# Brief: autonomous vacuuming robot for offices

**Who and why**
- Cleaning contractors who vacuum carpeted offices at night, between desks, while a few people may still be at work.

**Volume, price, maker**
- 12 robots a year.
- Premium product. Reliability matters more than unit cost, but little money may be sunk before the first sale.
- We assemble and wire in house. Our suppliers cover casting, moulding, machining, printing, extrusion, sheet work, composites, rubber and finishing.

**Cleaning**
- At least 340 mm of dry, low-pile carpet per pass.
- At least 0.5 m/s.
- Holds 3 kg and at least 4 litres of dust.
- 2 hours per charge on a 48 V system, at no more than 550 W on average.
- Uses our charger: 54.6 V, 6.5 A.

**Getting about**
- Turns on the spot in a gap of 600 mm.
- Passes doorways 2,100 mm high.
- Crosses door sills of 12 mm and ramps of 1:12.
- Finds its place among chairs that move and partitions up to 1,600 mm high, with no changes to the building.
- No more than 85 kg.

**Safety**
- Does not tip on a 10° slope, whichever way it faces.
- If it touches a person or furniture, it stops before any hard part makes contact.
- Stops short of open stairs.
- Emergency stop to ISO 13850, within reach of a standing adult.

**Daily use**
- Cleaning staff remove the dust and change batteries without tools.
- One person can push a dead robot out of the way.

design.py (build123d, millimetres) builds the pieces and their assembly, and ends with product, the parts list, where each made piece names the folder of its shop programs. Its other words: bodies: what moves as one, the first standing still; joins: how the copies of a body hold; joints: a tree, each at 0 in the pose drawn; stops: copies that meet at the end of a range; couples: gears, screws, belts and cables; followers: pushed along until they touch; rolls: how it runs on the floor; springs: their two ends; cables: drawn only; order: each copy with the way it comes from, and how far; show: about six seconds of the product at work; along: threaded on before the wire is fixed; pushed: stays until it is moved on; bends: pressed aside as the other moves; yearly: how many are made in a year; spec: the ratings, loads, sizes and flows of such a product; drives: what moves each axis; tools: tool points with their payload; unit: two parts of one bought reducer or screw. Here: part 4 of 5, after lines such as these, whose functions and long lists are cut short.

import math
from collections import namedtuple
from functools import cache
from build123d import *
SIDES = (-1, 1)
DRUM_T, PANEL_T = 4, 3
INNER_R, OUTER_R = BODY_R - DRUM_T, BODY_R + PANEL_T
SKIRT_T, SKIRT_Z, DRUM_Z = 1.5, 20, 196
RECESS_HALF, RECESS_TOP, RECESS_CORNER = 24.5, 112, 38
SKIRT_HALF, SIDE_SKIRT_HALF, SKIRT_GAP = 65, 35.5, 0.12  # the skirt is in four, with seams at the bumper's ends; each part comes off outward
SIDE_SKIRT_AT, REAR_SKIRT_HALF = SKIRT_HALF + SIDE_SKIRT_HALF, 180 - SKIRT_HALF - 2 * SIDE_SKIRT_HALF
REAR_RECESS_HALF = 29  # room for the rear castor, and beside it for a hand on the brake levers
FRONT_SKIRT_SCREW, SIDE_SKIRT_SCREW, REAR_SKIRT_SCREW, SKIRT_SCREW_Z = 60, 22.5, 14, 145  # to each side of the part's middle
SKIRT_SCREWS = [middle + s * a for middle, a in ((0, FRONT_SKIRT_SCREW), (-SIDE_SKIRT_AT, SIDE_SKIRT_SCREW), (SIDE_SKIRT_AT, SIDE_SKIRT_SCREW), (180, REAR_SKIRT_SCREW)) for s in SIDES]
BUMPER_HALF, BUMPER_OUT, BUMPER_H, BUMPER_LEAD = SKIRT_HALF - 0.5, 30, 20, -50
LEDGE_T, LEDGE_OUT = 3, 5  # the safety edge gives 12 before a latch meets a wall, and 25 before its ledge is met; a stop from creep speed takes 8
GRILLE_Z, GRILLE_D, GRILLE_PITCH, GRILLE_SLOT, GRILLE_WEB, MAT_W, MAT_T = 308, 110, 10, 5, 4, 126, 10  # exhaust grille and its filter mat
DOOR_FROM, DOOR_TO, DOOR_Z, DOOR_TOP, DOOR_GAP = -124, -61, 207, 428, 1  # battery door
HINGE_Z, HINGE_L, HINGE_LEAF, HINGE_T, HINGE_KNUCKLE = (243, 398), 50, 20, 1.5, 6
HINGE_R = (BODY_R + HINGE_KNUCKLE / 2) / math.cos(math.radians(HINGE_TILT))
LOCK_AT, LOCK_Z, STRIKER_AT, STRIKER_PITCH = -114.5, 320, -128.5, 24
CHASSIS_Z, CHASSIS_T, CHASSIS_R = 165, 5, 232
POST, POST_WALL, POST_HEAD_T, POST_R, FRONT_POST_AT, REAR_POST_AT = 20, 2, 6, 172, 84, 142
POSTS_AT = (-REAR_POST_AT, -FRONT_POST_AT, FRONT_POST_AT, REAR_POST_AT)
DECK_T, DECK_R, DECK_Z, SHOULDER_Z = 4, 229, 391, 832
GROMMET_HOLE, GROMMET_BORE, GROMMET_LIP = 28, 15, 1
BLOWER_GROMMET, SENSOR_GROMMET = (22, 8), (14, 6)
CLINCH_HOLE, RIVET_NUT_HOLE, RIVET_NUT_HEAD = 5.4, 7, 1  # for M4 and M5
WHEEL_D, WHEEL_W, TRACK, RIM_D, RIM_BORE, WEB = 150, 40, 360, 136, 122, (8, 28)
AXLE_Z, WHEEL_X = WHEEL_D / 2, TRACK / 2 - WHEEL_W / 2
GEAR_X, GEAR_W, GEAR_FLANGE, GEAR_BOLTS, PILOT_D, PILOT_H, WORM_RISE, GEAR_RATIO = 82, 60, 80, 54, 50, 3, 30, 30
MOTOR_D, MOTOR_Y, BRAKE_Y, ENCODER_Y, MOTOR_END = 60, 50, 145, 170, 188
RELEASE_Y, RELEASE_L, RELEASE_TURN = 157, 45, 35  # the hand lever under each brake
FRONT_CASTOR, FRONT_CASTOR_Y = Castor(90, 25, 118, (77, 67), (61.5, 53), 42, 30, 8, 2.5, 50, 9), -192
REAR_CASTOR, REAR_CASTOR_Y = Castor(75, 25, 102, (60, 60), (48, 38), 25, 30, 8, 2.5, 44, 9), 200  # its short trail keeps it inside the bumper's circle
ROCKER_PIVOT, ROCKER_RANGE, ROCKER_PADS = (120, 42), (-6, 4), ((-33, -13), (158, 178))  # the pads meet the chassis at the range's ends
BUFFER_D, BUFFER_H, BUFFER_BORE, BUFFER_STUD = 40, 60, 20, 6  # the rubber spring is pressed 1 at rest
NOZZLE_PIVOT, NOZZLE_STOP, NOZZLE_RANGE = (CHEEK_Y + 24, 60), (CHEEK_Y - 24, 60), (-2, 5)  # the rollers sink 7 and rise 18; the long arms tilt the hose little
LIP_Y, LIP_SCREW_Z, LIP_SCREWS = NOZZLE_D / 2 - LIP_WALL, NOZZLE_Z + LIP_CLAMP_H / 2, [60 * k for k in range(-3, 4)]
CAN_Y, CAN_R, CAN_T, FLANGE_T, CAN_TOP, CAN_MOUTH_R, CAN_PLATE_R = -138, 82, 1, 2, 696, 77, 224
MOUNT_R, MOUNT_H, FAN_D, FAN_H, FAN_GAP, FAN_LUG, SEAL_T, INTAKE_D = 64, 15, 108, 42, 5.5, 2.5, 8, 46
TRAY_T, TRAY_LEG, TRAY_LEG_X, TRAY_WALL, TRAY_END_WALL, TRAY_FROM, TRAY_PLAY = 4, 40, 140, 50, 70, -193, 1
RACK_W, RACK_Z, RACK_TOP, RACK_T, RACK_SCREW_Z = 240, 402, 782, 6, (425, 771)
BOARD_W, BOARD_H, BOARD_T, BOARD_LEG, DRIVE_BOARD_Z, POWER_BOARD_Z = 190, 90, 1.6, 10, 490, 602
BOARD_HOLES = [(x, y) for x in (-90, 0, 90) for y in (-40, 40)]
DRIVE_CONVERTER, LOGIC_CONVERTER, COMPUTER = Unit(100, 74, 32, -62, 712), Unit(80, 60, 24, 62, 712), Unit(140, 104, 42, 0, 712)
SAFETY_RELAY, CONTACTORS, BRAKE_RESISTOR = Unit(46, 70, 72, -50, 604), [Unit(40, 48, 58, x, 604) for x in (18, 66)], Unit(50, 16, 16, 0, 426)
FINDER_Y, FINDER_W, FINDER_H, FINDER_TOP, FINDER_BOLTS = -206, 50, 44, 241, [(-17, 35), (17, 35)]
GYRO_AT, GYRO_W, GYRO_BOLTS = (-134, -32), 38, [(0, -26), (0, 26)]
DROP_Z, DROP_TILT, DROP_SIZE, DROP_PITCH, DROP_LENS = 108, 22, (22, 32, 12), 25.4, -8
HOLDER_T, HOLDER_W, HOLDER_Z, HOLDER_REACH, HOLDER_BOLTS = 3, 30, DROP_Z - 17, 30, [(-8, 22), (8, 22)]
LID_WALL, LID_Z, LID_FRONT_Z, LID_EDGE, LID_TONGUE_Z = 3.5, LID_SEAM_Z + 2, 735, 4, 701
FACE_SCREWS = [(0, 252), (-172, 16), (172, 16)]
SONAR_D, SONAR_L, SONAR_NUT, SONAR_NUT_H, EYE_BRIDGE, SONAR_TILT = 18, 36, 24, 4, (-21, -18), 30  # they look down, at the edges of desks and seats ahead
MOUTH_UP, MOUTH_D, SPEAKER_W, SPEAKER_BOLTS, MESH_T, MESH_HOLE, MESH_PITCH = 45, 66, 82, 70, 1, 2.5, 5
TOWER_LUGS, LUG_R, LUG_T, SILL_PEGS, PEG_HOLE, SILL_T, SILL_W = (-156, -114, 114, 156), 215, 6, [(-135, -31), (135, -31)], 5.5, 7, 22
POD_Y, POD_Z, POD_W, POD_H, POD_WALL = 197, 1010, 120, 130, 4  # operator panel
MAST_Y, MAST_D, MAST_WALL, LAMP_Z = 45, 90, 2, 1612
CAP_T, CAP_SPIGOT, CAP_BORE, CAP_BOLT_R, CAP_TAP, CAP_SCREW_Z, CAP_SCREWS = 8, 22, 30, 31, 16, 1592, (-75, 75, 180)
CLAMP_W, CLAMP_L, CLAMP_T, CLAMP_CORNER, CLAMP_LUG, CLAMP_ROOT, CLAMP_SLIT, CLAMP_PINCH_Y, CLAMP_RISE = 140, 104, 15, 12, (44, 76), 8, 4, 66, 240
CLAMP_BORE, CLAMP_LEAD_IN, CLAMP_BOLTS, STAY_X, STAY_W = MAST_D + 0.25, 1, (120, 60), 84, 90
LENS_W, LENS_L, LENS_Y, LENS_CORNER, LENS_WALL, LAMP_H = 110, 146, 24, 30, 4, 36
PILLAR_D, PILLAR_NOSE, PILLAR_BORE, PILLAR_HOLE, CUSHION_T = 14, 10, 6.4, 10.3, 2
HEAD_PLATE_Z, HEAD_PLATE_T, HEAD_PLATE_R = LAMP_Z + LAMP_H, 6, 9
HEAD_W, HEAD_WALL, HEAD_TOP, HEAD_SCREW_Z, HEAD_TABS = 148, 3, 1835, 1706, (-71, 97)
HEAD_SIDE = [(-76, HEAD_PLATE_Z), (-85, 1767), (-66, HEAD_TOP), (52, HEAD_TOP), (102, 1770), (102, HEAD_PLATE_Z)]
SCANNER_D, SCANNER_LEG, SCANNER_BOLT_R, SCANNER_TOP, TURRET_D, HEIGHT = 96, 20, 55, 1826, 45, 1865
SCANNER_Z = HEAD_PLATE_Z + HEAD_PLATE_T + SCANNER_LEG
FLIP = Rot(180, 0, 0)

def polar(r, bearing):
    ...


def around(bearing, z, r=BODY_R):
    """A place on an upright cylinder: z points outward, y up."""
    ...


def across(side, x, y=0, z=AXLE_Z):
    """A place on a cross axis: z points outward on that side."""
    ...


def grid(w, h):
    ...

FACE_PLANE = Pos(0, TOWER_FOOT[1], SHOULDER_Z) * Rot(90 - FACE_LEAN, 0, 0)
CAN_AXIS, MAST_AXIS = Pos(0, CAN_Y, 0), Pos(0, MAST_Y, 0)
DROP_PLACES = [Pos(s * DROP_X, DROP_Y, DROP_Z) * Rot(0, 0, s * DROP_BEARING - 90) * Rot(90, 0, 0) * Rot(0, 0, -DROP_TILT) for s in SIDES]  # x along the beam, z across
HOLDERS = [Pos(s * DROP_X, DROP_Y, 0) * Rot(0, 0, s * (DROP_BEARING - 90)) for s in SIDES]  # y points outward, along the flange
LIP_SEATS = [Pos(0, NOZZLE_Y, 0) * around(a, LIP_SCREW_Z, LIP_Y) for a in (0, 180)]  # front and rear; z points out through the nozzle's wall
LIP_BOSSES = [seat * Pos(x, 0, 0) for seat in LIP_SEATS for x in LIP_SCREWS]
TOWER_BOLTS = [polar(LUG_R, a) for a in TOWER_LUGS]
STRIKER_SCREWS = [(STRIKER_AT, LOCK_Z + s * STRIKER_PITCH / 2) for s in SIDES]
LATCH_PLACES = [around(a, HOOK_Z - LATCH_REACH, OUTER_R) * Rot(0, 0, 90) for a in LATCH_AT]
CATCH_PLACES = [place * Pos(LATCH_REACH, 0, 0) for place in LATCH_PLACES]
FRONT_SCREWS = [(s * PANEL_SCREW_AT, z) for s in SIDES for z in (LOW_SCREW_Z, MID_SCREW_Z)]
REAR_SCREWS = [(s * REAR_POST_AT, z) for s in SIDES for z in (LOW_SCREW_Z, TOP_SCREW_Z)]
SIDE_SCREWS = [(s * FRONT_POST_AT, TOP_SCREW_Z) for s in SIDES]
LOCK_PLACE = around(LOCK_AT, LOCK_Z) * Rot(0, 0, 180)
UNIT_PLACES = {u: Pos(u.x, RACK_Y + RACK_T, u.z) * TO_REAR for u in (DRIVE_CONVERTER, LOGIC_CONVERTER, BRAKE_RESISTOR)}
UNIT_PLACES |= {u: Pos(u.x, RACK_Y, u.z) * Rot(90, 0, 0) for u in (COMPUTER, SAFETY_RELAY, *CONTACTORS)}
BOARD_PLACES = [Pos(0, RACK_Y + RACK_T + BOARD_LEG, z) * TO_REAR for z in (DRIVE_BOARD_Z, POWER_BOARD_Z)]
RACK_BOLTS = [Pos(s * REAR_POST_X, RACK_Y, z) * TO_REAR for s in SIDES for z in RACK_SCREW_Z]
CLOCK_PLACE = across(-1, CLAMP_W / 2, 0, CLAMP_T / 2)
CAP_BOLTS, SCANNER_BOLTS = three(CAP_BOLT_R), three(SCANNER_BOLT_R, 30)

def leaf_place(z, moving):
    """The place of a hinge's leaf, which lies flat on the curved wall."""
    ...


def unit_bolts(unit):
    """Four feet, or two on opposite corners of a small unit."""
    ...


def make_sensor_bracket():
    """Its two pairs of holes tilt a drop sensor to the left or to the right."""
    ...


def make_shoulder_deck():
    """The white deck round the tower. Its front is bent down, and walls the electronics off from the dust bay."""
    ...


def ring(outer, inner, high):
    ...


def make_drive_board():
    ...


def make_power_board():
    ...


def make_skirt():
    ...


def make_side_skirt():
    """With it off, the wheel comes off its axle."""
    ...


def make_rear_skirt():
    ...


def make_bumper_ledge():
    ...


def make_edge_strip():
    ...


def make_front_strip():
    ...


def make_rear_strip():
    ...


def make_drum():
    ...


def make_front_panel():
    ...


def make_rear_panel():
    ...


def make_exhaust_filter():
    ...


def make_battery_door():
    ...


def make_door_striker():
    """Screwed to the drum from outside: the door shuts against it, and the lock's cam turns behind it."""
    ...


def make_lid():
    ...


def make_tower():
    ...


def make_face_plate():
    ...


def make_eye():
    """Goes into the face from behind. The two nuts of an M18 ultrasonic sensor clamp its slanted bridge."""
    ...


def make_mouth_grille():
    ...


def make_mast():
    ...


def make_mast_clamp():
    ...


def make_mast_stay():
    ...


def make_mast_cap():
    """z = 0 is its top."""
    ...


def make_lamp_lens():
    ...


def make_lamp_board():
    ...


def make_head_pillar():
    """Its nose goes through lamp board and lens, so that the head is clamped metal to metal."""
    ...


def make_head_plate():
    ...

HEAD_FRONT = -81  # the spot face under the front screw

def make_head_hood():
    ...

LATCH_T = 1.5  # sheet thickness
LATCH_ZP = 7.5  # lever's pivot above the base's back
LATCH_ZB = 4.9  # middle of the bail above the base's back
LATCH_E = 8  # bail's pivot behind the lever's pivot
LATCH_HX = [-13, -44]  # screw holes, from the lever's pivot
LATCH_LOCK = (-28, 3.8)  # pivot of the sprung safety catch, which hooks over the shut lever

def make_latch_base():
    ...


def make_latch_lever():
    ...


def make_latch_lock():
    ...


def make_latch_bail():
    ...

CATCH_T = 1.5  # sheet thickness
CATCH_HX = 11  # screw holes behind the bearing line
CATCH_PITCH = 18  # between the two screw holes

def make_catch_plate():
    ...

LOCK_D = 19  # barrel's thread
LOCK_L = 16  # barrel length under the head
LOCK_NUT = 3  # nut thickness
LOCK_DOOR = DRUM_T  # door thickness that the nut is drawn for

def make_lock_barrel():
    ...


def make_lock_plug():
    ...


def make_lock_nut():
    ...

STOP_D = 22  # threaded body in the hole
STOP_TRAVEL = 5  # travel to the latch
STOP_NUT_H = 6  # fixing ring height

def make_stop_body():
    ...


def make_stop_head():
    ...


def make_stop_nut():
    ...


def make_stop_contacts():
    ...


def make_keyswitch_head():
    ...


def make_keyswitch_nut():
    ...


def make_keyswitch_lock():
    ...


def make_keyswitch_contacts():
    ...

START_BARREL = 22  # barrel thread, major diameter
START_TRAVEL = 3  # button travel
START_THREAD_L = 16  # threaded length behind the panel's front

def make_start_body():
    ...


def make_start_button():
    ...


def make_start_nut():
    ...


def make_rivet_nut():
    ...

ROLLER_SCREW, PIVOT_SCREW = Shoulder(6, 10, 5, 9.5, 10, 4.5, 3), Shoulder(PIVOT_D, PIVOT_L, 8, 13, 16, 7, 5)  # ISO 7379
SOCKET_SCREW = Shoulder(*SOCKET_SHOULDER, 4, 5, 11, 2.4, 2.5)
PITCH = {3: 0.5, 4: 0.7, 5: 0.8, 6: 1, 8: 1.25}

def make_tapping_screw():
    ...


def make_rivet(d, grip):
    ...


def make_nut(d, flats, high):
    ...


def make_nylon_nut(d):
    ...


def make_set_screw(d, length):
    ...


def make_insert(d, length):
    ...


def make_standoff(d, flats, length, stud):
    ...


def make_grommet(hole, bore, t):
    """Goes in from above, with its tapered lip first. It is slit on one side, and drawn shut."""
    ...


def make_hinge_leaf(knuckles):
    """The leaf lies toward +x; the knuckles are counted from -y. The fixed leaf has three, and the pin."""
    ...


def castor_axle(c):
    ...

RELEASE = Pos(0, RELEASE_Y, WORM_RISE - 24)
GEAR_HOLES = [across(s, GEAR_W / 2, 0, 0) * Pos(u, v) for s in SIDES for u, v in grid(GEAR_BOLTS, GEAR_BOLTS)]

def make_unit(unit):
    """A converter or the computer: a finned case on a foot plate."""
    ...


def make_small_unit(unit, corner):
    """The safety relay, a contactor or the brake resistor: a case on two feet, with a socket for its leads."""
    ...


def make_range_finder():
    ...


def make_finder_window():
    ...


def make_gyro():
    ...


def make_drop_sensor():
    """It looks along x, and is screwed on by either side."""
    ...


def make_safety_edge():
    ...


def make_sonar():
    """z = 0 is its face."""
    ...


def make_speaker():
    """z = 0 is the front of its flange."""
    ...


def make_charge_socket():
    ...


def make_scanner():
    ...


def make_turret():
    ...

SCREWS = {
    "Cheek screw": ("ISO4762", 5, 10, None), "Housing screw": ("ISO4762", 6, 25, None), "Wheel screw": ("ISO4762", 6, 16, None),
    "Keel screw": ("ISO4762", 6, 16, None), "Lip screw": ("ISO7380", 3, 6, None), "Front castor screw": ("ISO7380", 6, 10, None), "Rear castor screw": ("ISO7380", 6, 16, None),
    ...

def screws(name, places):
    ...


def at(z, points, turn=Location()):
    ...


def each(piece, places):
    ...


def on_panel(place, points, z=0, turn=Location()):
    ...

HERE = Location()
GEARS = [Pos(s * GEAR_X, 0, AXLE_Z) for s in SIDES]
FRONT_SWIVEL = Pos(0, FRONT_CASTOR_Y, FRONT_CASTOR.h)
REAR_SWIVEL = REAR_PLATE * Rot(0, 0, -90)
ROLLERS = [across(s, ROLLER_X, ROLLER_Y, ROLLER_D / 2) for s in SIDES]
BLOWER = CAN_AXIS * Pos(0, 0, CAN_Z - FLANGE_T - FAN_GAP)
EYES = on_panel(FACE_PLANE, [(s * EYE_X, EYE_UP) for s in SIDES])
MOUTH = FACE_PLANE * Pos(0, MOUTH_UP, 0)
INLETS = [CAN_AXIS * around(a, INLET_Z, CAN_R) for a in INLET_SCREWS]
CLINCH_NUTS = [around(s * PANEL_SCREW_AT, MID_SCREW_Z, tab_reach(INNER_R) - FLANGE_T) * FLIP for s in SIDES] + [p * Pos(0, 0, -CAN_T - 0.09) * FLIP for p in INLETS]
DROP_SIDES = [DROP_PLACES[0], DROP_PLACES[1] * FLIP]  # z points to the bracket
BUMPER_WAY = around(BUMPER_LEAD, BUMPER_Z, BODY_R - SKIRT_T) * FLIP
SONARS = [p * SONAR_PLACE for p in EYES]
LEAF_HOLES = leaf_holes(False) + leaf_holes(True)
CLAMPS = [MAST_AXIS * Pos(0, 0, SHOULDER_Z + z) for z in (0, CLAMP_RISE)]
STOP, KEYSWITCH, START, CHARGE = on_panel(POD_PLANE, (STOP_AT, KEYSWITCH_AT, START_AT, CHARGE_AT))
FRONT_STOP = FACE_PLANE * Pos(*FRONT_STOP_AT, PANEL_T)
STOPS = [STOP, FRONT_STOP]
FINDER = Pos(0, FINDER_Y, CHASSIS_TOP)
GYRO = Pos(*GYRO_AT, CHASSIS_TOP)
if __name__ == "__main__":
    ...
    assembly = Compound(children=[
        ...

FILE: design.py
        *screws("Rack screw", [p * Pos(0, 0, RACK_T) for p in RACK_BOLTS]),  # Rack screw
        *each(make_rivet_nut(), [p * Pos(0, 0, -RIVET_NUT_HEAD) for p in RACK_BOLTS]),  # Rack nut
        *each(make_standoff(3, 5.5, BOARD_LEG, 6), [p for place in BOARD_PLACES for p in on_panel(place, BOARD_HOLES, -BOARD_LEG)]),  # Board leg
        BOARD_PLACES[0] * make_drive_board(),  # Drive board-1
        BOARD_PLACES[1] * make_power_board(),  # Power board-1
        *screws("Board screw", [p for place in BOARD_PLACES for p in on_panel(place, BOARD_HOLES, BOARD_T)]),  # Board screw
        UNIT_PLACES[DRIVE_CONVERTER] * make_unit(DRIVE_CONVERTER),  # Drive converter-1
        UNIT_PLACES[LOGIC_CONVERTER] * make_unit(LOGIC_CONVERTER),  # Logic converter-1
        UNIT_PLACES[COMPUTER] * make_unit(COMPUTER),  # Computer-1
        UNIT_PLACES[BRAKE_RESISTOR] * make_small_unit(BRAKE_RESISTOR, 1),  # Brake resistor-1
        UNIT_PLACES[SAFETY_RELAY] * make_small_unit(SAFETY_RELAY, 2),  # Safety relay-1
        *each(make_small_unit(CONTACTORS[0], 12), [UNIT_PLACES[u] for u in CONTACTORS]),  # Contactor
        *screws("Unit screw", [p for unit, place in UNIT_PLACES.items() for p in on_panel(place, unit_bolts(unit), 2)]),  # Unit screw
        FINDER * make_range_finder(),  # Range finder-1
        FINDER * make_finder_window(),  # Range finder window-1
        GYRO * make_gyro(),  # Gyro-1
        *screws("Sensor screw", on_panel(FINDER, FINDER_BOLTS, 3) + on_panel(GYRO, GYRO_BOLTS, 3) + [p for place in HOLDERS for p in on_panel(place, HOLDER_BOLTS, CHASSIS_Z - HOLDER_T, FLIP)]),  # Sensor screw
        *each(make_drop_sensor(), DROP_PLACES),  # Drop sensor
        *each(make_sensor_bracket(), HOLDERS),  # Sensor bracket
        *screws("Drop sensor screw", [place * Pos(0, s * DROP_PITCH / 2, DROP_SIZE[2] / 2 + HOLDER_T) for place in DROP_SIDES for s in SIDES]),  # Drop sensor screw

        HERE * make_skirt(),  # Skirt-1
        Pos(0, 0, DRUM_Z - LEDGE_T) * make_bumper_ledge(),  # Bumper ledge-1
        BUMPER_WAY * make_grommet(*SENSOR_GROMMET, SKIRT_T),  # Skirt grommet-1
        HERE * make_safety_edge(),  # Safety edge-1
        *each(make_front_strip(), [Rot(0, 0, s * (SKIRT_HALF + RECESS_HALF) / 2) for s in SIDES]),  # Front strip
        *each(make_side_skirt(), [Rot(0, 0, s * SIDE_SKIRT_AT) for s in SIDES]),  # Side skirt
        *each(make_edge_strip(), [Rot(0, 0, s * SIDE_SKIRT_AT) for s in SIDES]),  # Edge strip
        Rot(0, 0, 180) * make_rear_skirt(),  # Rear skirt-1
        *each(make_rear_strip(), [Rot(0, 0, 180 - s * (REAR_SKIRT_HALF + REAR_RECESS_HALF) / 2) for s in SIDES]),  # Rear strip
        *screws("Skirt screw", [around(a, SKIRT_SCREW_Z) for a in SKIRT_SCREWS]),  # Skirt screw
        HERE * make_drum(),  # Drum-1
        *screws("Drum screw", [around(a, z) for a, z in SIDE_SCREWS + STRIKER_SCREWS]),  # Drum screw
        HERE * make_front_panel(),  # Front panel-1
        *screws("Front panel screw", [around(a, z, OUTER_R) for a, z in FRONT_SCREWS]),  # Front panel screw
        HERE * make_rear_panel(),  # Rear panel-1
        Pos(0, 0, GRILLE_Z) * Rot(0, 0, 180) * make_exhaust_filter(),  # Exhaust filter-1
        *screws("Rear panel screw", [around(a, z, OUTER_R) for a, z in REAR_SCREWS]),  # Rear panel screw
        HERE * make_battery_door(),  # Battery door-1
        HERE * make_door_striker(),  # Door striker-1
        *each(make_insert(4, 8), [around(a, z, INNER_R) for a, z in STRIKER_SCREWS]),  # Striker insert
        *each(make_hinge_leaf((0, 2, 4)), [leaf_place(z, False) for z in HINGE_Z]),  # Fixed leaf
        *each(make_hinge_leaf((1, 3)), [leaf_place(z, True) for z in HINGE_Z]),  # Door leaf
        *each(make_rivet(3, HINGE_T + DRUM_T), [p * Pos(0, 0, HINGE_T) for p in LEAF_HOLES]),  # Hinge rivet
        LOCK_PLACE * make_lock_barrel(),  # Lock barrel-1
        LOCK_PLACE * make_lock_plug(),  # Lock cam-1
        LOCK_PLACE * Pos(0, 0, -0.35) * make_lock_nut(),  # Lock nut-1

        *each(make_latch_base(), LATCH_PLACES),  # Latch base
        *each(make_latch_lever(), LATCH_PLACES),  # Latch lever
        *each(make_latch_bail(), LATCH_PLACES),  # Latch bail
        *each(make_latch_lock(), LATCH_PLACES),  # Latch lock
        *each(make_rivet(4, LATCH_T + PANEL_T), [p * Pos(x, 0, LATCH_T) for p in LATCH_PLACES for x in LATCH_HX]),  # Latch rivet
        HERE * make_lid(),  # Lid-1
        *each(make_catch_plate(), CATCH_PLACES),  # Catch
        *each(make_tapping_screw(), [p * Pos(CATCH_HX, s * CATCH_PITCH / 2, CATCH_T) for p in CATCH_PLACES for s in SIDES]),  # Catch screw

        HERE * make_shoulder_deck(),  # Shoulder deck-1
        *screws("Deck screw", at(SHOULDER_Z, [polar(POST_R, a) for a in POSTS_AT])),  # Deck screw
        *each(make_mast_stay(), [CLAMPS[0] * Rot(0, 0, 90 - 90 * s) for s in SIDES]),  # Mast stay
        *each(make_mast_clamp(), CLAMPS),  # Mast clamp
        *screws("Clamp screw", [p for place in CLAMPS for p in on_panel(place, grid(*CLAMP_BOLTS), -DECK_T, FLIP)]),  # Clamp screw
        *screws("Pinch screw", [place * across(1, CLAMP_LUG[0] / 2, CLAMP_PINCH_Y, CLAMP_T / 2) for place in CLAMPS]),  # Pinch screw
        CLAMPS[0] * make_mast(),  # Mast-1
        *screws("Clocking screw", [CLAMPS[1] * CLOCK_PLACE]),  # Clocking screw
        MAST_AXIS * Pos(0, 0, LAMP_Z) * make_mast_cap(),  # Mast cap-1
        *screws("Cap screw", [MAST_AXIS * around(a, CAP_SCREW_Z, MAST_D / 2) for a in CAP_SCREWS]),  # Cap screw

        HERE * make_tower(),  # Tower-1
        *screws("Tower screw", at(SHOULDER_Z + LUG_T, TOWER_BOLTS)),  # Tower screw
        *each(make_stop_body(), STOPS),  # Stop body
        *each(make_stop_head(), STOPS),  # Stop button
        *each(make_stop_nut(), [STOP, FRONT_STOP * Pos(0, 0, POD_WALL - PANEL_T)]),  # Stop nut
        *each(make_stop_contacts(), STOPS),  # Stop contacts
        KEYSWITCH * make_keyswitch_head(),  # Key switch-1
        KEYSWITCH * make_keyswitch_lock(),  # Key switch lock-1
        KEYSWITCH * make_keyswitch_nut(),  # Key switch nut-1
        KEYSWITCH * make_keyswitch_contacts(),  # Key switch contacts-1
        START * make_start_body(),  # Start switch-1
        START * make_start_button(),  # Start button-1
        START * make_start_nut(),  # Start nut-1
        CHARGE * make_charge_socket(),  # Charging socket-1
        CHARGE * Pos(0, 0, -POD_WALL - 3) * make_nut(20, 23, 3),  # Charging socket nut-1
        *each(make_insert(4, 8), on_panel(FACE_PLANE, FACE_SCREWS)),  # Face insert
        FACE_PLANE * make_face_plate(),  # Face plate-1
        *screws("Face screw", on_panel(FACE_PLANE, FACE_SCREWS, PANEL_T)),  # Face screw
        *each(make_eye(), EYES),  # Eye
        *each(make_sonar(), SONARS),  # Ultrasonic sensor
        *each(make_nut(SONAR_D, SONAR_NUT, SONAR_NUT_H), [p * Pos(0, 0, z) for p in SONARS for z in (EYE_BRIDGE[1], EYE_BRIDGE[0] - SONAR_NUT_H)]),  # Sensor nut
        MOUTH * Pos(0, 0, -MESH_T) * make_mouth_grille(),  # Mouth grille-1
        MOUTH * Pos(0, 0, -MESH_T) * make_speaker(),  # Speaker-1
        *screws("Speaker screw", on_panel(MOUTH, grid(SPEAKER_BOLTS, SPEAKER_BOLTS), PANEL_T)),  # Speaker screw
        *each(make_nylon_nut(3), on_panel(MOUTH, grid(SPEAKER_BOLTS, SPEAKER_BOLTS), -MESH_T - 2, FLIP)),  # Speaker nut

        MAST_AXIS * Pos(0, 0, LAMP_Z) * make_lamp_lens(),  # Lamp lens-1
        MAST_AXIS * Pos(0, 0, LAMP_Z + LENS_WALL) * make_lamp_board(),  # Lamp board-1
        *each(ring(PILLAR_D, PILLAR_NOSE, CUSHION_T), on_panel(MAST_AXIS, CAP_BOLTS, LAMP_Z + LENS_WALL + BOARD_T)),  # Lamp cushion
        *each(make_head_pillar(), on_panel(MAST_AXIS, CAP_BOLTS, LAMP_Z)),  # Head pillar
        Pos(0, 0, HEAD_PLATE_Z) * make_head_plate(),  # Head plate-1
        *screws("Lamp screw", on_panel(MAST_AXIS, CAP_BOLTS, HEAD_PLATE_Z + HEAD_PLATE_T)),  # Lamp screw
        *each(make_set_screw(5, 40), at(HEAD_PLATE_Z + 40, SCANNER_BOLTS)),  # Levelling stud
        Pos(0, 0, SCANNER_Z) * make_scanner(),  # Scanner-1
        Pos(0, 0, SCANNER_TOP) * make_turret(),  # Scanner turret-1
        *each(make_nut(5, 8, 4.7), at(SCANNER_Z, SCANNER_BOLTS, FLIP) + at(SCANNER_Z + 5, SCANNER_BOLTS)),  # Levelling nut
        HERE * make_head_hood(),  # Head hood-1
        *screws("Hood front screw", [around(0, HEAD_SCREW_Z, -HEAD_FRONT)]),  # Hood front screw
        *screws("Hood rear screw", [around(180, HEAD_SCREW_Z, HEAD_SIDE[-1][0])]),  # Hood rear screw
    ])


# ---- The product

NAVY, BLUE, BRIGHT_BLUE, WHITE, GREY, PALE, BLACK = "#14286a paint", "#1440a8 paint", "#0a3cc0 paint", "#f4f0e8 paint", "#8b8a86 paint", "#cbc4b6 paint", "#1c1c1e paint"
STEEL, STAINLESS, ALUMINIUM, SHEET_ALUMINIUM = "mild steel S235", "stainless steel 304", "aluminium 6061-T6", "aluminium 5052-H32"
X, Y, Z = [1, 0, 0], [0, 1, 0], [0, 0, 1]
DOWN, FRONT, LEFT = [0, 0, -1], [0, -1, 0], [-1, 0, 0]

MADE = [  # material, finish, pieces
    (STEEL, BLACK, ["Chassis", "Front post", "Rear post", "Post head", "Middle deck", "Castor seat"]),
    (STEEL, BLACK, ["Drive bracket", "Rocker bar", "Castor arm", "Sensor bracket"]),
    (STEEL, "zinc steel", ["Keel cheek", "Nozzle cheek", "Battery tray", "Battery keeper"]),
    (STEEL, GREY, ["Skirt", "Side skirt", "Rear skirt", "Bumper ledge"]),
    (STEEL, WHITE, ["Shoulder deck", "Mast stay"]),
    ("steel C45", "steel", ["Axle"]),
    ("stainless steel 303", "stainless steel", ["Pin", "Wheel spacer"]),
    ("spring steel", "steel", ["Nozzle spring"]),
    (STAINLESS, "stainless steel", ["Canister floor", "Canister shell", "Canister top", "Silencer flange", "Silencer shell", "Silencer floor", "Mouth grille", "Filter guide", "Lip clamp"]),
    (ALUMINIUM, "aluminium", ["Bearing housing", "Mast clamp", "Mast cap", "Head pillar"]),
    (ALUMINIUM, PALE, ["Mast"]),
    (SHEET_ALUMINIUM, "aluminium", ["Electronics panel"]),
    (SHEET_ALUMINIUM, BRIGHT_BLUE, ["Head plate"]),
    ("acetal (POM)", "black plastic", ["Roller", "Spring seat"]),
    ("acrylic", "#28e0a0 clear", ["Lamp lens"]),
    ("rubber EPDM", "black rubber", ["Front lip", "Rear lip", "Edge strip", "Front strip", "Rear strip"]),
    ("foam", "#3a3a3c foam", ["Lid gasket", "Inlet gasket", "Basket seal", "Filter seal", "Blower seal", "Exhaust seal", "Silencer lining"]),
    ("ABS", NAVY, ["Drum", "Battery door", "Rear panel"]),
    ("ABS", WHITE, ["Front panel", "Face plate"]),
    ("PA12", "black plastic", ["Nozzle", "Inlet elbow", "Bag basket", "Exhaust duct", "Battery rail", "Eye", "Door striker"]),
    ("PA12", WHITE, ["Lid"]),
    ("PA12", BLUE, ["Tower"]),
    ("PA12", BRIGHT_BLUE, ["Head hood"]),
    ("FR4", "green", ["Drive board", "Power board", "Lamp board"]),
]


def point(place, x=0, y=0, z=0):
    return [round(v, 3) for v in (place * Pos(x, y, z)).position]


def way(place, x=0, y=0, z=1):
    return [round(v, 4) for v in (place * Pos(x, y, z)).position - place.position]


def thread(d, z0, z1, male=False, pitch=None, place=HERE):
    return {"male": male, "d": d, "pitch": pitch or PITCH[d], "from": point(place, z=z0), "to": point(place, z=z1)}


def bought(name, material, finish, grams, *threads, **words):
    return {"bought": name, "material": material, "finish": finish, "grams": grams} | ({"threads": list(threads)} if threads else {}) | words


def standoff(d, flats, length, stud, grams):
    name = f"male-female hexagon standoff M{d} x {length} + {stud}, {flats} across flats, brass"
    return bought(name, "brass", "brass", grams, thread(d, -1.5 * PITCH[d], -stud, True), thread(d, length, length - 2 * d))


def shoulder_screw(name, size, grams):
    return bought(name, "steel", "blackened steel", grams, thread(size.m, -1.5 * PITCH[size.m], -size.thread, True))


def grommet(hole, bore, t, grams):
    return bought(f"slit rubber grommet {hole} x {bore}, flange {hole + 4}, for {t} mm sheet", "rubber", "black rubber", grams, flexible=True)


GEAR_MOTOR = "DC gear motor 24 V 90 W with right-angle gearbox 30:1 (not self-locking), hollow shaft 15, spring brake 0.5 N m with hand release and release switch (2 NC), and encoder 500"
WHEEL = "drive wheel 150 x 40, polyurethane on aluminium, bore 15 H7 with keyway DIN 6885, 150 kg"
BLOWER_UNIT = "brushless vacuum motor 48 V 450 W with fan, driver, soft start and thermal cut-out"
SCANNER_UNIT = "laser navigation scanner with mirror motor and encoder, 360 deg, 10 rev/s, 24 V 12 W, class 1"
FINDER_UNIT = "laser range finder 240 deg, 4 m, with a switching output for its stop field, 5 V 2.5 W, class 1"
CASTORS = {"Front": ("swivel castor, top plate 77 x 67, 90 x 25 polyurethane, 80 kg", (150, 260, 75, 60)),  # name, and the grams of its parts
           "Rear": ("swivel castor, top plate 60 x 60, 75 x 25 polyurethane, trail 25, 75 kg", (100, 170, 50, 48))}
CASTOR_PARTS = [("plate", "steel", "zinc steel"), ("fork", "steel", "zinc steel"), ("wheel", "PA6", "#26262a plastic"), ("tread", "TPU", "#cfc08a rubber")]
LATCH, HINGE, LOCK = "toggle latch 90 x 30, low, with wire bail and safety catch, zinc steel, 1000 N", "butt hinge 50 x 40, steel", "cam lock 19 x 16, cam 35, on a 4 mm door"
STOP_UNIT = "emergency stop button 22 mm, 40 mm head, twist release, 2 NC, on a 4 mm panel"
KEY_UNIT, START_UNIT = "panel key switch 22 mm, 2 positions, maintained, 2 NO, on a 4 mm panel", "panel push button 22 mm, momentary, flush, 5 A, on a 4 mm panel"
CHARGE_UNIT = "panel socket 20 mm, 2 female contacts 60 V 15 A, 2 for thermistors, and a break contact that the plug opens, keyed"

BOUGHT = {
    **{name: {"bought": f"{standard} M{d}x{length}"} | ({"finish": finish} if finish else {}) for name, (standard, d, length, finish) in SCREWS.items()},
    "E-clip": {"bought": "DIN6799 6"}, "Keel washer": {"bought": "ISO7089 M6"}, "Catch screw": {"bought": "TAPPING 3.5x9.5"},
    **{name: {"bought": f"ISO10511 M{d}"} for name, d in (("Speaker nut", 3), ("Mount nut", 4), ("Rear castor nut", 6))},
    "Levelling stud": {"bought": "ISO4026 M5x40"}, "Levelling nut": {"bought": "ISO4032 M5"},
    "Clinch nut": {"bought": "CLINCH M4", "material": "stainless steel 17-4PH, hardened", "finish": "stainless steel"},  # the kind made for stainless sheet
    "Bearing inner ring": {"bought": "BEARING 6202"}, "Bearing outer ring": {"bought": "BEARING 6202"},
    "Roller insert": {"bought": "INSERT M5x10"}, "Face insert": {"bought": "INSERT M4x8"}, "Striker insert": {"bought": "INSERT M4x8"},
    "Latch rivet": {"bought": "RIVET 4x4.5"}, "Hinge rivet": {"bought": "RIVET 3x5.5", "finish": NAVY},
    "Rack nut": bought("blind rivet nut M5, flat head, sheet 0.5-3, steel", "zinc steel", "zinc steel", 1.96, thread(5, -6.5, -12)),
    "Sensor nut": bought("thin panel nut M18x1, hexagon 24, 4 thick, brass", "brass", "nickel", 8, thread(SONAR_D, 0, SONAR_NUT_H, False, 1)),
    "Cable tie": bought("cable tie 3.6 x 140, nylon, 180 N", "PA6", "black plastic", 0.4, flexible=True),
    "Circlip": bought("bore circlip DIN 472 35 x 1.5, groove 37 x 1.6", "spring steel", "blackened steel", 3.3, flexible=True),
    "Gear key": bought("parallel key DIN6885 A 5 x 5 x 25, steel C45", "steel", "steel", 4.7),
    "Wheel key": bought("parallel key DIN6885 A 5 x 5 x 16, steel C45", "steel", "steel", 2.9),
    "Wheel washer": bought("large or penny washer M6, 25 x 1.5", "steel", "zinc steel", 5.4),
    "Arm bush": bought("flanged plain bush 10 x 12 x 7, flange 18, plastic", "acetal (POM)", "#d8d0b0 plastic", 0.6),
    "Wheel hub": bought(WHEEL, "aluminium", "aluminium", 820), "Tyre": bought(WHEEL, "TPU", "#303032 rubber", 135),
    "Roller screw": shoulder_screw("shoulder screw 6 x 10, M5, ISO 7379, 12.9", ROLLER_SCREW, 5.9), "Pivot screw": shoulder_screw("shoulder screw 10 x 8, M8, ISO 7379, 12.9", PIVOT_SCREW, 20),
    "Socket screw": shoulder_screw("low-head shoulder screw 5.5 x 3.1, M4, hexagon socket", SOCKET_SCREW, 2.7),
    "Thumb screw": bought("knurled thumb screw M4 x 8, with collar, head 16 x 9.5", "steel", "zinc steel", 8, thread(4, 0, -8, True)),
    "Chassis grommet": grommet(GROMMET_HOLE, GROMMET_BORE, CHASSIS_T, 5), "Deck grommet": grommet(GROMMET_HOLE, GROMMET_BORE, DECK_T, 4.6),
    "Silencer grommet": grommet(*BLOWER_GROMMET, FLANGE_T, 2.8), "Sensor grommet": grommet(*SENSOR_GROMMET, CHASSIS_T, 1.6), "Skirt grommet": grommet(*SENSOR_GROMMET, SKIRT_T, 1.1),
    "Rocker buffer": bought("hollow rubber spring 40 x 60, stud M8 x 6, 25 N/mm, 20 of travel", "rubber", "black rubber", 90, thread(8, 0, BUFFER_STUD, True)),
    "Rubber mount": bought("anti-vibration bobbin 15 x 15, M4 male and female, 55 Shore A", "rubber", "black rubber", 7, thread(4, 0, 10, True), thread(4, -MOUNT_H, -MOUNT_H + 4)),
    "Tray leg": standoff(4, 7, TRAY_LEG, 8, 14), "Board leg": standoff(3, 5.5, BOARD_LEG, 6, 2.2),
    "Lamp cushion": bought("flat rubber washer 10 x 14 x 2, EPDM", "rubber", "black rubber", 0.2),
    "Gearbox": bought(GEAR_MOTOR, "aluminium", "#9aa0a6 paint", 1000, *[thread(6, 0, -13, place=p) for p in GEAR_HOLES]),
    "Gear output": bought(GEAR_MOTOR, "steel", "steel", 300), "Motor": bought(GEAR_MOTOR, "steel", BLACK, 1050), "Motor rotor": bought(GEAR_MOTOR, "steel", "steel", 480),
    "Brake": bought(GEAR_MOTOR, "steel", "zinc steel", 280), "Brake lever": bought(GEAR_MOTOR, "steel", "#c81e14 paint", 17), "Encoder": bought(GEAR_MOTOR, "ABS", "black plastic", 40),
    **{f"{end} castor {part}": bought(name, material, finish, grams) for end, (name, masses) in CASTORS.items() for (part, material, finish), grams in zip(CASTOR_PARTS, masses)},
    "Hose": bought("suction hose 38 x 3, polyurethane with earthed wire helix", "TPU", "#55585c rubber", 190),
    "Hose cuff": bought("push-on cuff for suction hose 38, rubber", "rubber", "black rubber", 25),
    "Hose clamp": bought("worm drive hose clamp 32 to 50, band 9, DIN 3017", "stainless steel", "stainless steel", 22),
    "Blower": bought(BLOWER_UNIT, "aluminium", "aluminium", 1150), "Blower rotor": bought(BLOWER_UNIT, "steel", "steel", 380),
    "Fine filter": bought("pleated filter cartridge H13, 144 x 30, with handle", "card", "#f0eee6 paper", 120),
    "Dust bag": bought("fleece dust bag 4.5 l with collar 38", "felt", "#f0eee6 felt", 45),
    "Exhaust filter": bought("open-cell filter mat 126 x 126 x 10, 30 ppi, self-adhesive", "foam", "#26262a foam", 5),
    "Battery pack": bought("lithium-ion battery pack 48 V 13 Ah, 13S5P, in a steel case, with protection board, fuse and thermistor", "steel", BLACK, 5000),
    "Battery socket": bought("blind-mate battery connector, 2 poles + thermistor, 60 V 40 A, with lead-in and floating flange", "PA6", "#303032 plastic", 40),
    "Drive converter": bought("DC-DC converter 48 V to 24 V 500 W, cased, cooled through its base", "aluminium", "aluminium", 520),
    "Logic converter": bought("DC-DC converter 48 V to 24 V 100 W, cased", "aluminium", "aluminium", 240),
    "Safety relay": bought("safety relay 24 V 2 W, two channels with cross-fault detection, monitored start and feedback loop, 4 force-guided NO 60 V 6 A, PL e, with screw feet", "PA6", "#e8c010 plastic", 240),
    "Contactor": bought("sealed DC contactor 100 V 50 A with mirror contact, coil 24 V 5 W with suppressor", "PA6", "#303032 plastic", 190),
    "Brake resistor": bought("wirewound resistor 4.7 ohm 50 W in an aluminium case", "aluminium", "#c8a850 paint", 32),
    "Computer": bought("fanless box computer 24 V 15 W with audio amplifier and sensor ports", "aluminium", "#303032 paint", 900),
    "Range finder": bought(FINDER_UNIT, "PC", "#e6dfc8 plastic", 120), "Range finder window": bought(FINDER_UNIT, "PC", "#101012 plastic", 40),
    "Gyro": bought("rate gyro module, 1 axis, 5 V 0.5 W, flanged", "aluminium", "#303032 paint", 70),
    "Drop sensor": bought("laser distance sensor 50 to 1500 mm, 5 ms, class 1, 5 V 0.3 W", "ABS", "black plastic", 20,
                          *[thread(3, -DROP_SIZE[2] / 2, DROP_SIZE[2] / 2, place=Pos(0, s * DROP_PITCH / 2, 0)) for s in SIDES]),
    "Safety edge": bought("pressure-sensitive safety edge 20 x 30, hollow, switches after 3 and gives 25, self-adhesive, 2 NC, 60 V 0.1 A", "rubber", "#2a2a2c rubber", 190),
    "Ultrasonic sensor": bought("ultrasonic distance sensor M18 x 1, 24 V 0.5 W", "PBT", "black plastic", 25, thread(SONAR_D, 0, -SONAR_L, True, 1)),
    "Speaker": bought("loudspeaker 82 mm, 8 ohm 5 W", "steel", "#202022 paint", 180),
    "Scanner": bought(SCANNER_UNIT, "aluminium", "#303032 paint", 1150), "Scanner turret": bought(SCANNER_UNIT, "ABS", "#141416 plastic", 70),
    "Fixed leaf": bought(HINGE, "steel", NAVY, 18), "Door leaf": bought(HINGE, "steel", NAVY, 13),
    "Lock barrel": bought(LOCK, "zinc", "chrome", 17.6, thread(LOCK_D, 0, -LOCK_L, True, 1)), "Lock cam": bought(LOCK, "zinc", "chrome", 22.5),
    "Lock nut": bought(LOCK, "steel", "zinc steel", 3.2, thread(LOCK_D, -LOCK_DOOR, -LOCK_DOOR - LOCK_NUT, False, 1)),
    **{f"Latch {part}": bought(LATCH, "steel", "zinc steel", grams) for part, grams in (("base", 15), ("lever", 20), ("bail", 6.5), ("lock", 1.5))},
    "Catch": bought("low keeper for a 3 mm bail, 30 wide, zinc steel, 1500 N", "steel", "zinc steel", 8),
    "Stop body": bought(STOP_UNIT, "PA6", "#e8c010 plastic", 14, thread(STOP_D, -0.5, -13, True, 1.5)), "Stop button": bought(STOP_UNIT, "PA6", "#c81e14 plastic", 14),
    "Stop nut": bought(STOP_UNIT, "PA6", "black plastic", 4, thread(STOP_D, -POD_WALL, -POD_WALL - STOP_NUT_H, False, 1.5)), "Stop contacts": bought(STOP_UNIT, "PA6", "#303032 plastic", 28),
    "Key switch": bought(KEY_UNIT, "PA6", "chrome", 12, thread(22, -2, -16, True, 1.5)), "Key switch lock": bought(KEY_UNIT, "brass", "chrome", 24),
    "Key switch nut": bought(KEY_UNIT, "PA6", "black plastic", 2.5, thread(22, -POD_WALL, -POD_WALL - 5, False, 1.5)), "Key switch contacts": bought(KEY_UNIT, "PA6", "#303032 plastic", 30),
    "Start switch": bought(START_UNIT, "stainless steel", "stainless steel", 28.8, thread(START_BARREL, 0, -START_THREAD_L, True, 1)),
    "Start button": bought(START_UNIT, "stainless steel", "stainless steel", 4.8), "Start nut": bought(START_UNIT, "brass", "nickel", 5, thread(START_BARREL, -POD_WALL, -POD_WALL - 3, False, 1)),
    "Charging socket": bought(CHARGE_UNIT, "zinc", "nickel", 30, thread(20, 0, -16, True, 1)), "Charging socket nut": bought(CHARGE_UNIT, "brass", "nickel", 4, thread(20, 0, 3, False, 1)),
}


def copies(name, count, first=1):
    return [f"{name}-{n}" for n in range(first, first + count)]


def one(*names, n=1):
    return [f"{name}-{n}" for name in names]


def join(how, host, *guests):
    return [[guest, host, how] for guest in guests]


def hinge(name, on, place, axis, travel=None, **words):
    return {"name": name, "type": "hinge", "on": on, "moves": name, "at": list(place), "axis": axis} | ({"range": list(travel)} if travel else {}) | words


def put(names, direction=None, travel=None, **words):
    return {"put": [names] if isinstance(names, str) else names} | ({"from": direction, "travel": travel} if direction else {}) | words


def singly(names, places, travel):
    """Each copy comes along its own axis."""
    return [put(name, way(place), travel) for name, place in zip(names, places)]


def group(name, steps, direction=None, travel=None, **words):
    return [{"group": name, "steps": steps}, put("@" + name, direction, travel, **words)]


HANDS = [("left", 1, -1), ("right", 2, 1)]  # name, copy, side
LATCHES = list(enumerate(LATCH_PLACES, 1))

bodies = {
    "frame": ["Chassis-1"],
    **{f"{hand} wheel": one("Axle", "Gear key", "Wheel key", "Wheel spacer", "Wheel hub", "Tyre", "Wheel washer", "Wheel screw", "Gear output", n=n) + copies("Bearing inner ring", 2, 2 * n - 1) for hand, n, _ in HANDS},
    **{f"{hand} rotor": [f"Motor rotor-{n}"] for hand, n, _ in HANDS},
    "front fork": ["Front castor fork-1"], "front wheel": one("Front castor wheel", "Front castor tread"),
    "rocker": one("Rocker bar", "Castor arm", "Rear castor plate") + copies("Rear castor screw", 4) + copies("Rear castor nut", 4) + copies("Housing screw", 8) + copies("Bearing outer ring", 4)
    + [copy for name in ("Drive bracket", "Pivot screw", "Bearing housing", "Circlip", "Gearbox", "Motor", "Brake", "Encoder") for copy in copies(name, 2)],
    **{f"{hand} brake lever": [f"Brake lever-{n}"] for hand, n, _ in HANDS},
    "rear fork": ["Rear castor fork-1"], "rear wheel": one("Rear castor wheel", "Rear castor tread"),
    "nozzle": one("Nozzle", "Front lip", "Rear lip", "Hose cuff", "Hose clamp") + copies("Lip clamp", 2) + copies("Lip screw", len(LIP_BOSSES)) + copies("Roller insert", 2) + copies("Roller screw", 2),
    **{f"{hand} roller": [f"Roller-{n}"] for hand, n, _ in HANDS},
    "blower": ["Blower rotor-1"], "scanner": ["Scanner turret-1"],
    "door": one("Battery door", "Lock barrel", "Lock nut") + copies("Door leaf", 2) + copies("Hinge rivet", 4, 5), "lock": ["Lock cam-1"],
    **{f"lever {n}": [f"Latch lever-{n}"] for n, _ in LATCHES}, **{f"bail {n}": [f"Latch bail-{n}"] for n, _ in LATCHES}, **{f"safety catch {n}": [f"Latch lock-{n}"] for n, _ in LATCHES},
    "lid": ["Lid-1"] + copies("Catch", 3) + copies("Catch screw", 6),
    "stop button": ["Stop button-1"], "front stop button": ["Stop button-2"], "key": ["Key switch lock-1"], "start button": ["Start button-1"],
}

CATCH_OPEN, LEVER_OPEN, BAIL_OPEN = 20, 100, 180

joints = [
    hinge("rocker", "frame", (0, *ROCKER_PIVOT), X, ROCKER_RANGE),
    *[hinge(f"{hand} wheel", "rocker", (s * TRACK / 2, 0, AXLE_Z), X) for hand, _, s in HANDS],
    *[hinge(f"{hand} rotor", "rocker", (s * GEAR_X, MOTOR_Y, AXLE_Z + WORM_RISE), Y) for hand, _, s in HANDS],
    *[hinge(f"{hand} brake lever", "rocker", point(GEARS[n - 1] * RELEASE), [0, 0, -s], (0, RELEASE_TURN), holds_by=one("Brake lever", "Brake", n=n)) for hand, n, s in HANDS],
    hinge("front fork", "frame", point(FRONT_SWIVEL), Z),
    hinge("front wheel", "front fork", point(FRONT_SWIVEL * castor_axle(FRONT_CASTOR)), Y),
    hinge("rear fork", "rocker", point(REAR_SWIVEL), Z),
    hinge("rear wheel", "rear fork", point(REAR_SWIVEL * castor_axle(REAR_CASTOR)), X),
    hinge("nozzle", "frame", (0, *NOZZLE_PIVOT), LEFT, NOZZLE_RANGE),
    *[hinge(f"{hand} roller", "nozzle", point(ROLLERS[n - 1], z=ROLLER_SCREW.length / 2), X) for hand, n, _ in HANDS],
    hinge("blower", "frame", point(BLOWER, z=-FAN_H), Z),
    hinge("scanner", "frame", (0, 0, SCANNER_TOP), Z),
    hinge("lock", "door", point(LOCK_PLACE), way(LOCK_PLACE), (0, 90), holds_by=["Lock cam-1", "Lock barrel-1"]),
    hinge("door", "frame", point(around(DOOR_TO, LOCK_Z, HINGE_R)), Z, (0, 100), after={"lock": 90}, holds_by="hand"),
    *[hinge(f"safety catch {n}", "frame", point(p, LATCH_LOCK[0], 0, LATCH_LOCK[1]), way(p, 0, 1, 0), (0, CATCH_OPEN), holds_by=one("Latch lock", "Latch base", n=n)) for n, p in LATCHES],
    *[hinge(f"lever {n}", "frame", point(p, z=LATCH_ZP), way(p, 0, 1, 0), (0, LEVER_OPEN), after={f"safety catch {n}": CATCH_OPEN}, holds_by=one("Latch lever", "Latch base", n=n)) for n, p in LATCHES],
    *[hinge(f"bail {n}", f"lever {n}", point(p, -LATCH_E, 0, LATCH_ZB), way(p, 0, -1, 0), (0, BAIL_OPEN)) for n, p in LATCHES],
    {"name": "lid", "type": "slide", "on": "frame", "moves": "lid", "at": [0, CAN_Y, LID_Z], "axis": Z, "range": [0, 6], "lifts_off": True,  # then it leaves its guide and is taken away
     "after": {f"{part} {n}": angle for n, _ in LATCHES for part, angle in (("safety catch", CATCH_OPEN), ("lever", LEVER_OPEN), ("bail", BAIL_OPEN))}},
    {"name": "stop button", "type": "slide", "on": "frame", "moves": "stop button", "at": point(STOP), "axis": FRONT, "range": [0, STOP_TRAVEL], "holds_by": ["Stop button-1", "Stop body-1"]},
    {"name": "front stop button", "type": "slide", "on": "frame", "moves": "front stop button", "at": point(FRONT_STOP), "axis": way(FRONT_STOP, z=-1), "range": [0, STOP_TRAVEL], "holds_by": one("Stop button", "Stop body", n=2)},
    {"name": "start button", "type": "slide", "on": "frame", "moves": "start button", "at": point(START), "axis": FRONT, "range": [0, START_TRAVEL], "holds_by": ["Start button-1", "Start switch-1"]},
    hinge("key", "frame", point(KEYSWITCH), Y, (-90, 0), holds_by=["Key switch lock-1", "Key switch-1"]),
]

POSTS = copies("Rear post", 1) + copies("Front post", 2) + copies("Rear post", 1, 2)  # as POSTS_AT
LOWER_GROMMETS, UPPER_GROMMETS = copies("Deck grommet", 4) + ["Deck grommet-8"], copies("Deck grommet", 3, 5)
joins = [
    *join("weld", "Chassis-1", *POSTS, "Castor seat-1"), *join("weld", "Middle deck-1", *POSTS),
    *[[head, post, "weld"] for head, post in zip(copies("Post head", 4), POSTS)],
    *join("weld", "Canister shell-1", "Canister floor-1", "Canister top-1", *copies("Filter guide", 3)), *join("weld", "Silencer shell-1", "Silencer flange-1", "Silencer floor-1"),
    *join("weld", "Shoulder deck-1", *copies("Mast stay", 2)), *join("weld", "Skirt-1", "Bumper ledge-1"), *join("glue", "Skirt-1", "Safety edge-1", *copies("Front strip", 2)),
    *join("glue", "Rear skirt-1", *copies("Rear strip", 2)), *join("snap", "Skirt-1", "Skirt grommet-1"),
    *join("weld", "Rocker bar-1", "Castor arm-1", *copies("Drive bracket", 2)),
    *join("glue", "Rocker bar-1", *copies("Pivot screw", 2)),  # thread-locker
    *[j for _, n, _ in HANDS for j in (
        *join("glue", f"Side skirt-{n}", f"Edge strip-{n}"), *join("press", f"Keel cheek-{n}", f"Arm bush-{n}"),
        *join("press", f"Axle-{n}", *copies("Bearing inner ring", 2, 2 * n - 1)),
        *join("snap", f"Bearing housing-{n}", f"Circlip-{n}"),
        *join("glue", f"Axle-{n}", f"Wheel screw-{n}"), *join("glue", f"Roller insert-{n}", f"Roller screw-{n}"))],  # thread-locker
    *join("glue", "Head plate-1", *copies("Levelling stud", 3)),  # thread-locker
    *[[f"Rack nut-{n + 1}", f"Rear post-{n // 2 + 1}", "crimp"] for n in range(4)], *join("press", "Canister top-1", *copies("Clinch nut", 2)),
    *join("press", "Canister shell-1", *copies("Clinch nut", 2, 3)),
    *[[f"E-clip-{n + 1}", f"Pin-{n // 2 + 1}", "snap"] for n in range(4)],
    *join("press", "Nozzle-1", *copies("Roller insert", 2)), *join("press", "Door striker-1", *copies("Striker insert", 2)),  # all inserts are melted in
    *[j for n, spigot in enumerate(one("Nozzle", "Inlet elbow"), 1) for j in (
        *join("press", f"Hose cuff-{n}", "Hose-1", spigot), *join("clamp", f"Hose cuff-{n}", f"Hose clamp-{n}"))],  # the cuffs screw onto the hose's helix
    *[[f"{end} castor tread-1", f"{end} castor wheel-1", "press"] for end in ("Front", "Rear")], *[[*one("Tyre", "Wheel hub", n=n), "press"] for _, n, _ in HANDS],  # as sold: moulded on
    ["Key switch contacts-1", "Key switch-1", "press"],  # as sold: clipped on
    *join("snap", "Chassis-1", *copies("Chassis grommet", 2), *copies("Sensor grommet", 2)), *join("snap", "Middle deck-1", *LOWER_GROMMETS), *join("snap", "Shoulder deck-1", *UPPER_GROMMETS),
    *[[f"Cable tie-{n}", f"Deck grommet-{n}", "rests"] for n in range(1, 8)],  # each grips its bundle, and so takes the bundle's weight off the plugs
    *join("glue", "Canister top-1", "Lid gasket-1"), *join("glue", "Canister floor-1", "Blower seal-1", "Filter seal-1"), *join("glue", "Canister shell-1", "Inlet gasket-1", "Basket seal-1"),
    *join("glue", "Silencer shell-1", "Silencer lining-1"), *join("glue", "Exhaust duct-1", "Exhaust seal-1"),
    ["Fine filter-1", "Filter seal-1", "rests"], ["Bag basket-1", "Fine filter-1", "rests"], ["Dust bag-1", "Bag basket-1", "rests"],
    *join("glue", "Rear panel-1", "Exhaust filter-1"),
    *join("press", "Tower-1", *copies("Face insert", 3)), *join("glue", "Face plate-1", *copies("Eye", 2)),
    *join("clamp", "Mast-1", *copies("Mast clamp", 2)),
]


def drive_steps(n, s):
    """The gear motor is laid against the rocker's side, and the housing's pilot centres it."""
    out, inward = [s, 0, 0], [-s, 0, 0]
    key_way = way(across(s, 0), 1, 0, 0)
    inner, outer = (one("Bearing inner ring", "Bearing outer ring", n=k) for k in (2 * n - 1, 2 * n))
    return [
        put(one("Gearbox", "Gear output", "Motor", "Motor rotor", "Brake", "Brake lever", "Encoder", n=n), Z, 130),
        *group(f"housing {n}", [
            put(f"Bearing housing-{n}"), *group(f"axle {n}", [put(f"Axle-{n}"), put(inner, inward, 80), put(outer, out, 50)], out, 115),
            put(f"Circlip-{n}", out, 35), put(f"Gear key-{n}", key_way, 8)], out, 70),
        put(copies("Housing screw", 4, 4 * n - 3), out, 60), put(f"Wheel spacer-{n}", out, 35), put(f"Wheel key-{n}", key_way, 8),
        put(one("Wheel hub", "Tyre", n=n), out, 40), put(f"Wheel washer-{n}", out, 20), put(f"Wheel screw-{n}", out, 30),
    ]


def castor(end):
    return [put([f"{end} castor {part}-1" for part in ("plate", "fork", "wheel", "tread")], DOWN, 20), put(copies(f"{end} castor screw", 4), DOWN, 35)]


def panel_unit(name, front, nut, *contacts):
    return [put(one(*front), Y, 45), put(f"{nut}-1", FRONT, 30), *[put(f"{block}-1", FRONT, 20) for block in contacts]]


order = [
    put("Chassis-1"), put("Castor seat-1", DOWN, 20), put(POSTS, Z, 20),
    put("Middle deck-1", Z, 450), put(copies("Post head", 4), Z, 40),
    put(copies("Chassis grommet", 2) + copies("Sensor grommet", 2) + LOWER_GROMMETS, Z, 12), put(copies("Cable tie", 4), Z, 10), put(copies("Rack nut", 4), Y, 15),
    *[step for n, side in enumerate(DROP_SIDES, 1) for step in group(f"drop sensor {n}", [
        put(f"Sensor bracket-{n}"), put(f"Drop sensor-{n}", way(side, z=-1), 10), put(copies("Drop sensor screw", 2, 2 * n - 1), way(side), 12)], DOWN, 80)],
    put(copies("Sensor screw", 4, 5), DOWN, 12),
    *castor("Front"), put("Rocker buffer-1", DOWN, 12),
    *group("rocker", [
        put("Rocker bar-1"), put("Drive bracket-1", LEFT, 10), put("Drive bracket-2", X, 10), put("Castor arm-1", Z, 20),
        *castor("Rear"), put(copies("Rear castor nut", 4), Z, 12), *[step for _, n, s in HANDS for step in drive_steps(n, s)],
        *[step for _, n, s in HANDS for step in (*group(f"keel {n}", [put(f"Keel cheek-{n}"), put(f"Arm bush-{n}", [-s, 0, 0], 10)], [s, 0, 0], 10), put(f"Pivot screw-{n}", [s, 0, 0], 25))]], DOWN, 170),
    put(copies("Keel washer", 4), DOWN, 10), put(copies("Keel screw", 4), DOWN, 18),
    put("Spring seat-1", DOWN, 10), put("Nozzle spring-1", DOWN, 15),
    *group("nozzle", [
        put("Nozzle-1"), *[put(lip, path=[way(seat, z=-3), [0, 0, -20]]) for lip, seat in zip(one("Front lip", "Rear lip"), LIP_SEATS)],
        put(copies("Lip clamp", 2), DOWN, 15), put(copies("Lip screw", len(LIP_SCREWS)), FRONT, 8), put(copies("Lip screw", len(LIP_SCREWS), len(LIP_SCREWS) + 1), Y, 8),
        *[step for _, n, s in HANDS for step in (put(f"Roller insert-{n}", [s, 0, 0], 15), put(f"Roller-{n}", [s, 0, 0], 15), put(f"Roller screw-{n}", [s, 0, 0], 25), put(f"Nozzle cheek-{n}", [s, 0, 0], 10))],
        put(copies("Pin", 2), X, 95), put(copies("E-clip", 4), Z, 12)], DOWN, 170),
    put(copies("Cheek screw", 4), DOWN, 12),
    put(one("Range finder", "Range finder window"), Z, 20), put("Gyro-1", Z, 20), put(copies("Sensor screw", 4), Z, 12),
    *group("exhaust", [put("Exhaust duct-1"), put("Exhaust seal-1", Z, 10)], path=[[0, 0, 5], [0, 420, 0]]), put(copies("Duct screw", 4), Z, 12),
    *group("hose", [put("Hose-1"), put("Hose cuff-1", DOWN, 25), put("Hose cuff-2", Z, 25), put("Hose clamp-1", DOWN, 25), put("Hose clamp-2", Z, 25)], Z, 760),
    put(copies("Tray leg", 4), Z, 12),
    *group("tray", [put("Battery tray-1"), put(copies("Battery socket", 2), X, 25), put(copies("Socket screw", 4), X, 10)], path=[[0, 0, 5], [420, 0, 0]]),
    put(copies("Battery rail", 2), Z, 60), put(copies("Tray screw", 4), Z, 14),
    *group("canister", [
        put("Canister shell-1"), put(copies("Filter guide", 3), DOWN, 70), put("Canister floor-1", DOWN, 20), put("Canister top-1", Z, 40), *singly(copies("Clinch nut", 4), CLINCH_NUTS, 5),
        put("Filter seal-1", Z, 310), put("Lid gasket-1", Z, 10), put("Basket seal-1", FRONT, 10), put("Inlet gasket-1", Y, 10),
        put("Inlet elbow-1", Y, 30), *singly(copies("Inlet screw", 2), INLETS, 12),
        put("Blower seal-1", DOWN, 10), put(copies("Rubber mount", 3), DOWN, 15), put(copies("Mount nut", 3), Z, 12), put(one("Blower", "Blower rotor"), DOWN, 20), put(copies("Blower screw", 3), DOWN, 10),
        *group("silencer", [put("Silencer floor-1"), put("Silencer shell-1", Z, 20), put("Silencer flange-1", Z, 10), put("Silencer lining-1", Z, 145), put("Silencer grommet-1", Z, 145)], DOWN, 130)], Z, 600),
    put(copies("Canister screw", 4), Z, 12),
    *group("skirt", [put("Skirt-1"), put("Bumper ledge-1", FRONT, 20), put("Skirt grommet-1", way(BUMPER_WAY), 8), put("Safety edge-1", way(around(BUMPER_LEAD / 3, 0)), 20), put(copies("Front strip", 2), DOWN, 15)], FRONT, 140),
    *[step for _, n, s in HANDS for step in group(f"side skirt {n}", [put(f"Side skirt-{n}"), put(f"Edge strip-{n}", DOWN, 15)], way(around(s * SIDE_SKIRT_AT, 0)), 60)],
    *group("rear skirt", [put("Rear skirt-1"), put(copies("Rear strip", 2), DOWN, 15)], Y, 70),
    *singly(copies("Skirt screw", 8), [around(a, 0) for a in SKIRT_SCREWS], 12),
    put("Drum-1", Z, 650), *singly(copies("Drum screw", 2), [around(a, 0) for a, _ in SIDE_SCREWS], 15),
    *group("striker", [put("Door striker-1"), put(copies("Striker insert", 2), way(around(STRIKER_AT, 0)), 10)], path=[[5, -55, 0], [-70, 0, 0]]),
    put(copies("Drum screw", 2, 3), way(around(STRIKER_AT, 0)), 15),
    *group("mast", [  # the clamp screws are tightened after the pinch screws
        put("Shoulder deck-1"), put(copies("Mast stay", 2), Z, 20), put(UPPER_GROMMETS, Z, 12), put(copies("Cable tie", 3, 5), Z, 10),
        put("Mast clamp-2", Z, 10), put(copies("Clamp screw", 4, 5), DOWN, 20), put("Mast clamp-1", path=[[0, 0, 10], [0, 170, 0]]), put(copies("Clamp screw", 4), DOWN, 20),
        put("Mast-1", Z, 270), put("Clocking screw-1", LEFT, 35), put("Pinch screw-1", X, 45), put("Pinch screw-2", X, 45)], Z, 140),
    put(copies("Deck screw", 4), Z, 15),
    *group("electronics", [
        put("Electronics panel-1"), put(copies("Board leg", 12), Y, 10), put(one("Drive board", "Power board"), Y, 10), put(copies("Board screw", 12), Y, 10),
        put(one("Drive converter", "Logic converter", "Brake resistor"), Y, 10), put(copies("Unit screw", 10), Y, 10),
        put(one("Computer", "Safety relay") + copies("Contactor", 2), FRONT, 10), put(copies("Unit screw", 10, 11), FRONT, 10)], Y, 170),
    put(copies("Rack screw", 4), Y, 25),
    *group("tower", [
        put("Tower-1"), put(copies("Face insert", 3), way(FACE_PLANE), 10),
        *panel_unit("stop", ["Stop body", "Stop button"], "Stop nut", "Stop contacts"),
        *panel_unit("key", ["Key switch", "Key switch lock"], "Key switch nut", "Key switch contacts"),
        *panel_unit("start", ["Start switch", "Start button"], "Start nut"), *panel_unit("charge", ["Charging socket"], "Charging socket nut")], Z, 790),
    put(copies("Tower screw", 4), Z, 12),
    *group("face", [
        put("Face plate-1"), put(copies("Eye", 2), way(FACE_PLANE, z=-1), 10), put(["Sensor nut-1", "Sensor nut-3"], X, 40),
        put(copies("Ultrasonic sensor", 2), way(SONARS[0]), 55), put(["Sensor nut-2", "Sensor nut-4"], way(SONARS[0], z=-1), 25),
        put(one("Stop body", "Stop button", n=2), way(FACE_PLANE), 45), put("Stop nut-2", way(FACE_PLANE, z=-1), 30), put("Stop contacts-2", way(FACE_PLANE, z=-1), 20),
        put("Mouth grille-1", way(FACE_PLANE, z=-1), 10), put("Speaker-1", way(FACE_PLANE, z=-1), 10),
        put(copies("Speaker screw", 4), way(FACE_PLANE), 12), put(copies("Speaker nut", 4), way(FACE_PLANE, z=-1), 8)], FRONT, 60),
    put(copies("Face screw", 3), way(FACE_PLANE), 15),
    put("Mast cap-1", Z, 30), *singly(copies("Cap screw", 3), [around(a, 0) for a in CAP_SCREWS], 15),
    put("Lamp lens-1", Z, 10), put("Lamp board-1", Z, 40), put(copies("Lamp cushion", 3), Z, 35), put(copies("Head pillar", 3), Z, 40), put("Head plate-1", Z, 10), put(copies("Lamp screw", 3), Z, 60),
    put(copies("Levelling stud", 3), Z, 12), put(copies("Levelling nut", 3), Z, 25), put(one("Scanner", "Scanner turret"), Z, 20), put(copies("Levelling nut", 3, 4), Z, 15),
    put("Head hood-1", Z, 220), put("Hood front screw-1", FRONT, 20), put("Hood rear screw-1", Y, 15),
    put(copies("Battery pack", 2), LEFT, 420), put("Battery keeper-1", Z, 10), put("Thumb screw-1", Z, 12),
    *group("door", [  # it is hung with its lock open
        put("Battery door-1"), put("Lock barrel-1", way(LOCK_PLACE), 30), put("Lock nut-1", way(LOCK_PLACE, z=-1), 20), put("Lock cam-1", way(LOCK_PLACE, z=-1), 25),
        *[put(one("Door leaf", "Fixed leaf", n=n), way(leaf_place(0, True)), 10) for n in (1, 2)], put(copies("Hinge rivet", 4, 5), way(leaf_place(0, True)), 10)], way(LOCK_PLACE), 60),
    put(copies("Hinge rivet", 4), way(leaf_place(0, False)), 10),
    *group("rear panel", [put("Rear panel-1"), put("Exhaust filter-1", FRONT, 15)], Y, 40),
    *singly(copies("Rear panel screw", 4), [around(a, 0) for a, _ in REAR_SCREWS], 15),
    put("Front panel-1", FRONT, 60), *singly(copies("Front panel screw", 4), [around(a, 0) for a, _ in FRONT_SCREWS], 15),
    put("Fine filter-1", Z, 310), *group("bag", [put("Bag basket-1"), put("Dust bag-1", in_place="opened")], Z, 280),
    *group("lid", [put("Lid-1"), *singly(copies("Catch", 3), CATCH_PLACES, 10), *singly(copies("Catch screw", 6), [p for p in CATCH_PLACES for _ in SIDES], 12)], Z, 50),
    *[put(one("Latch base", "Latch lever", "Latch bail", "Latch lock", n=n), path=[[0, 0, 5], way(p, z=25)]) for n, p in LATCHES],
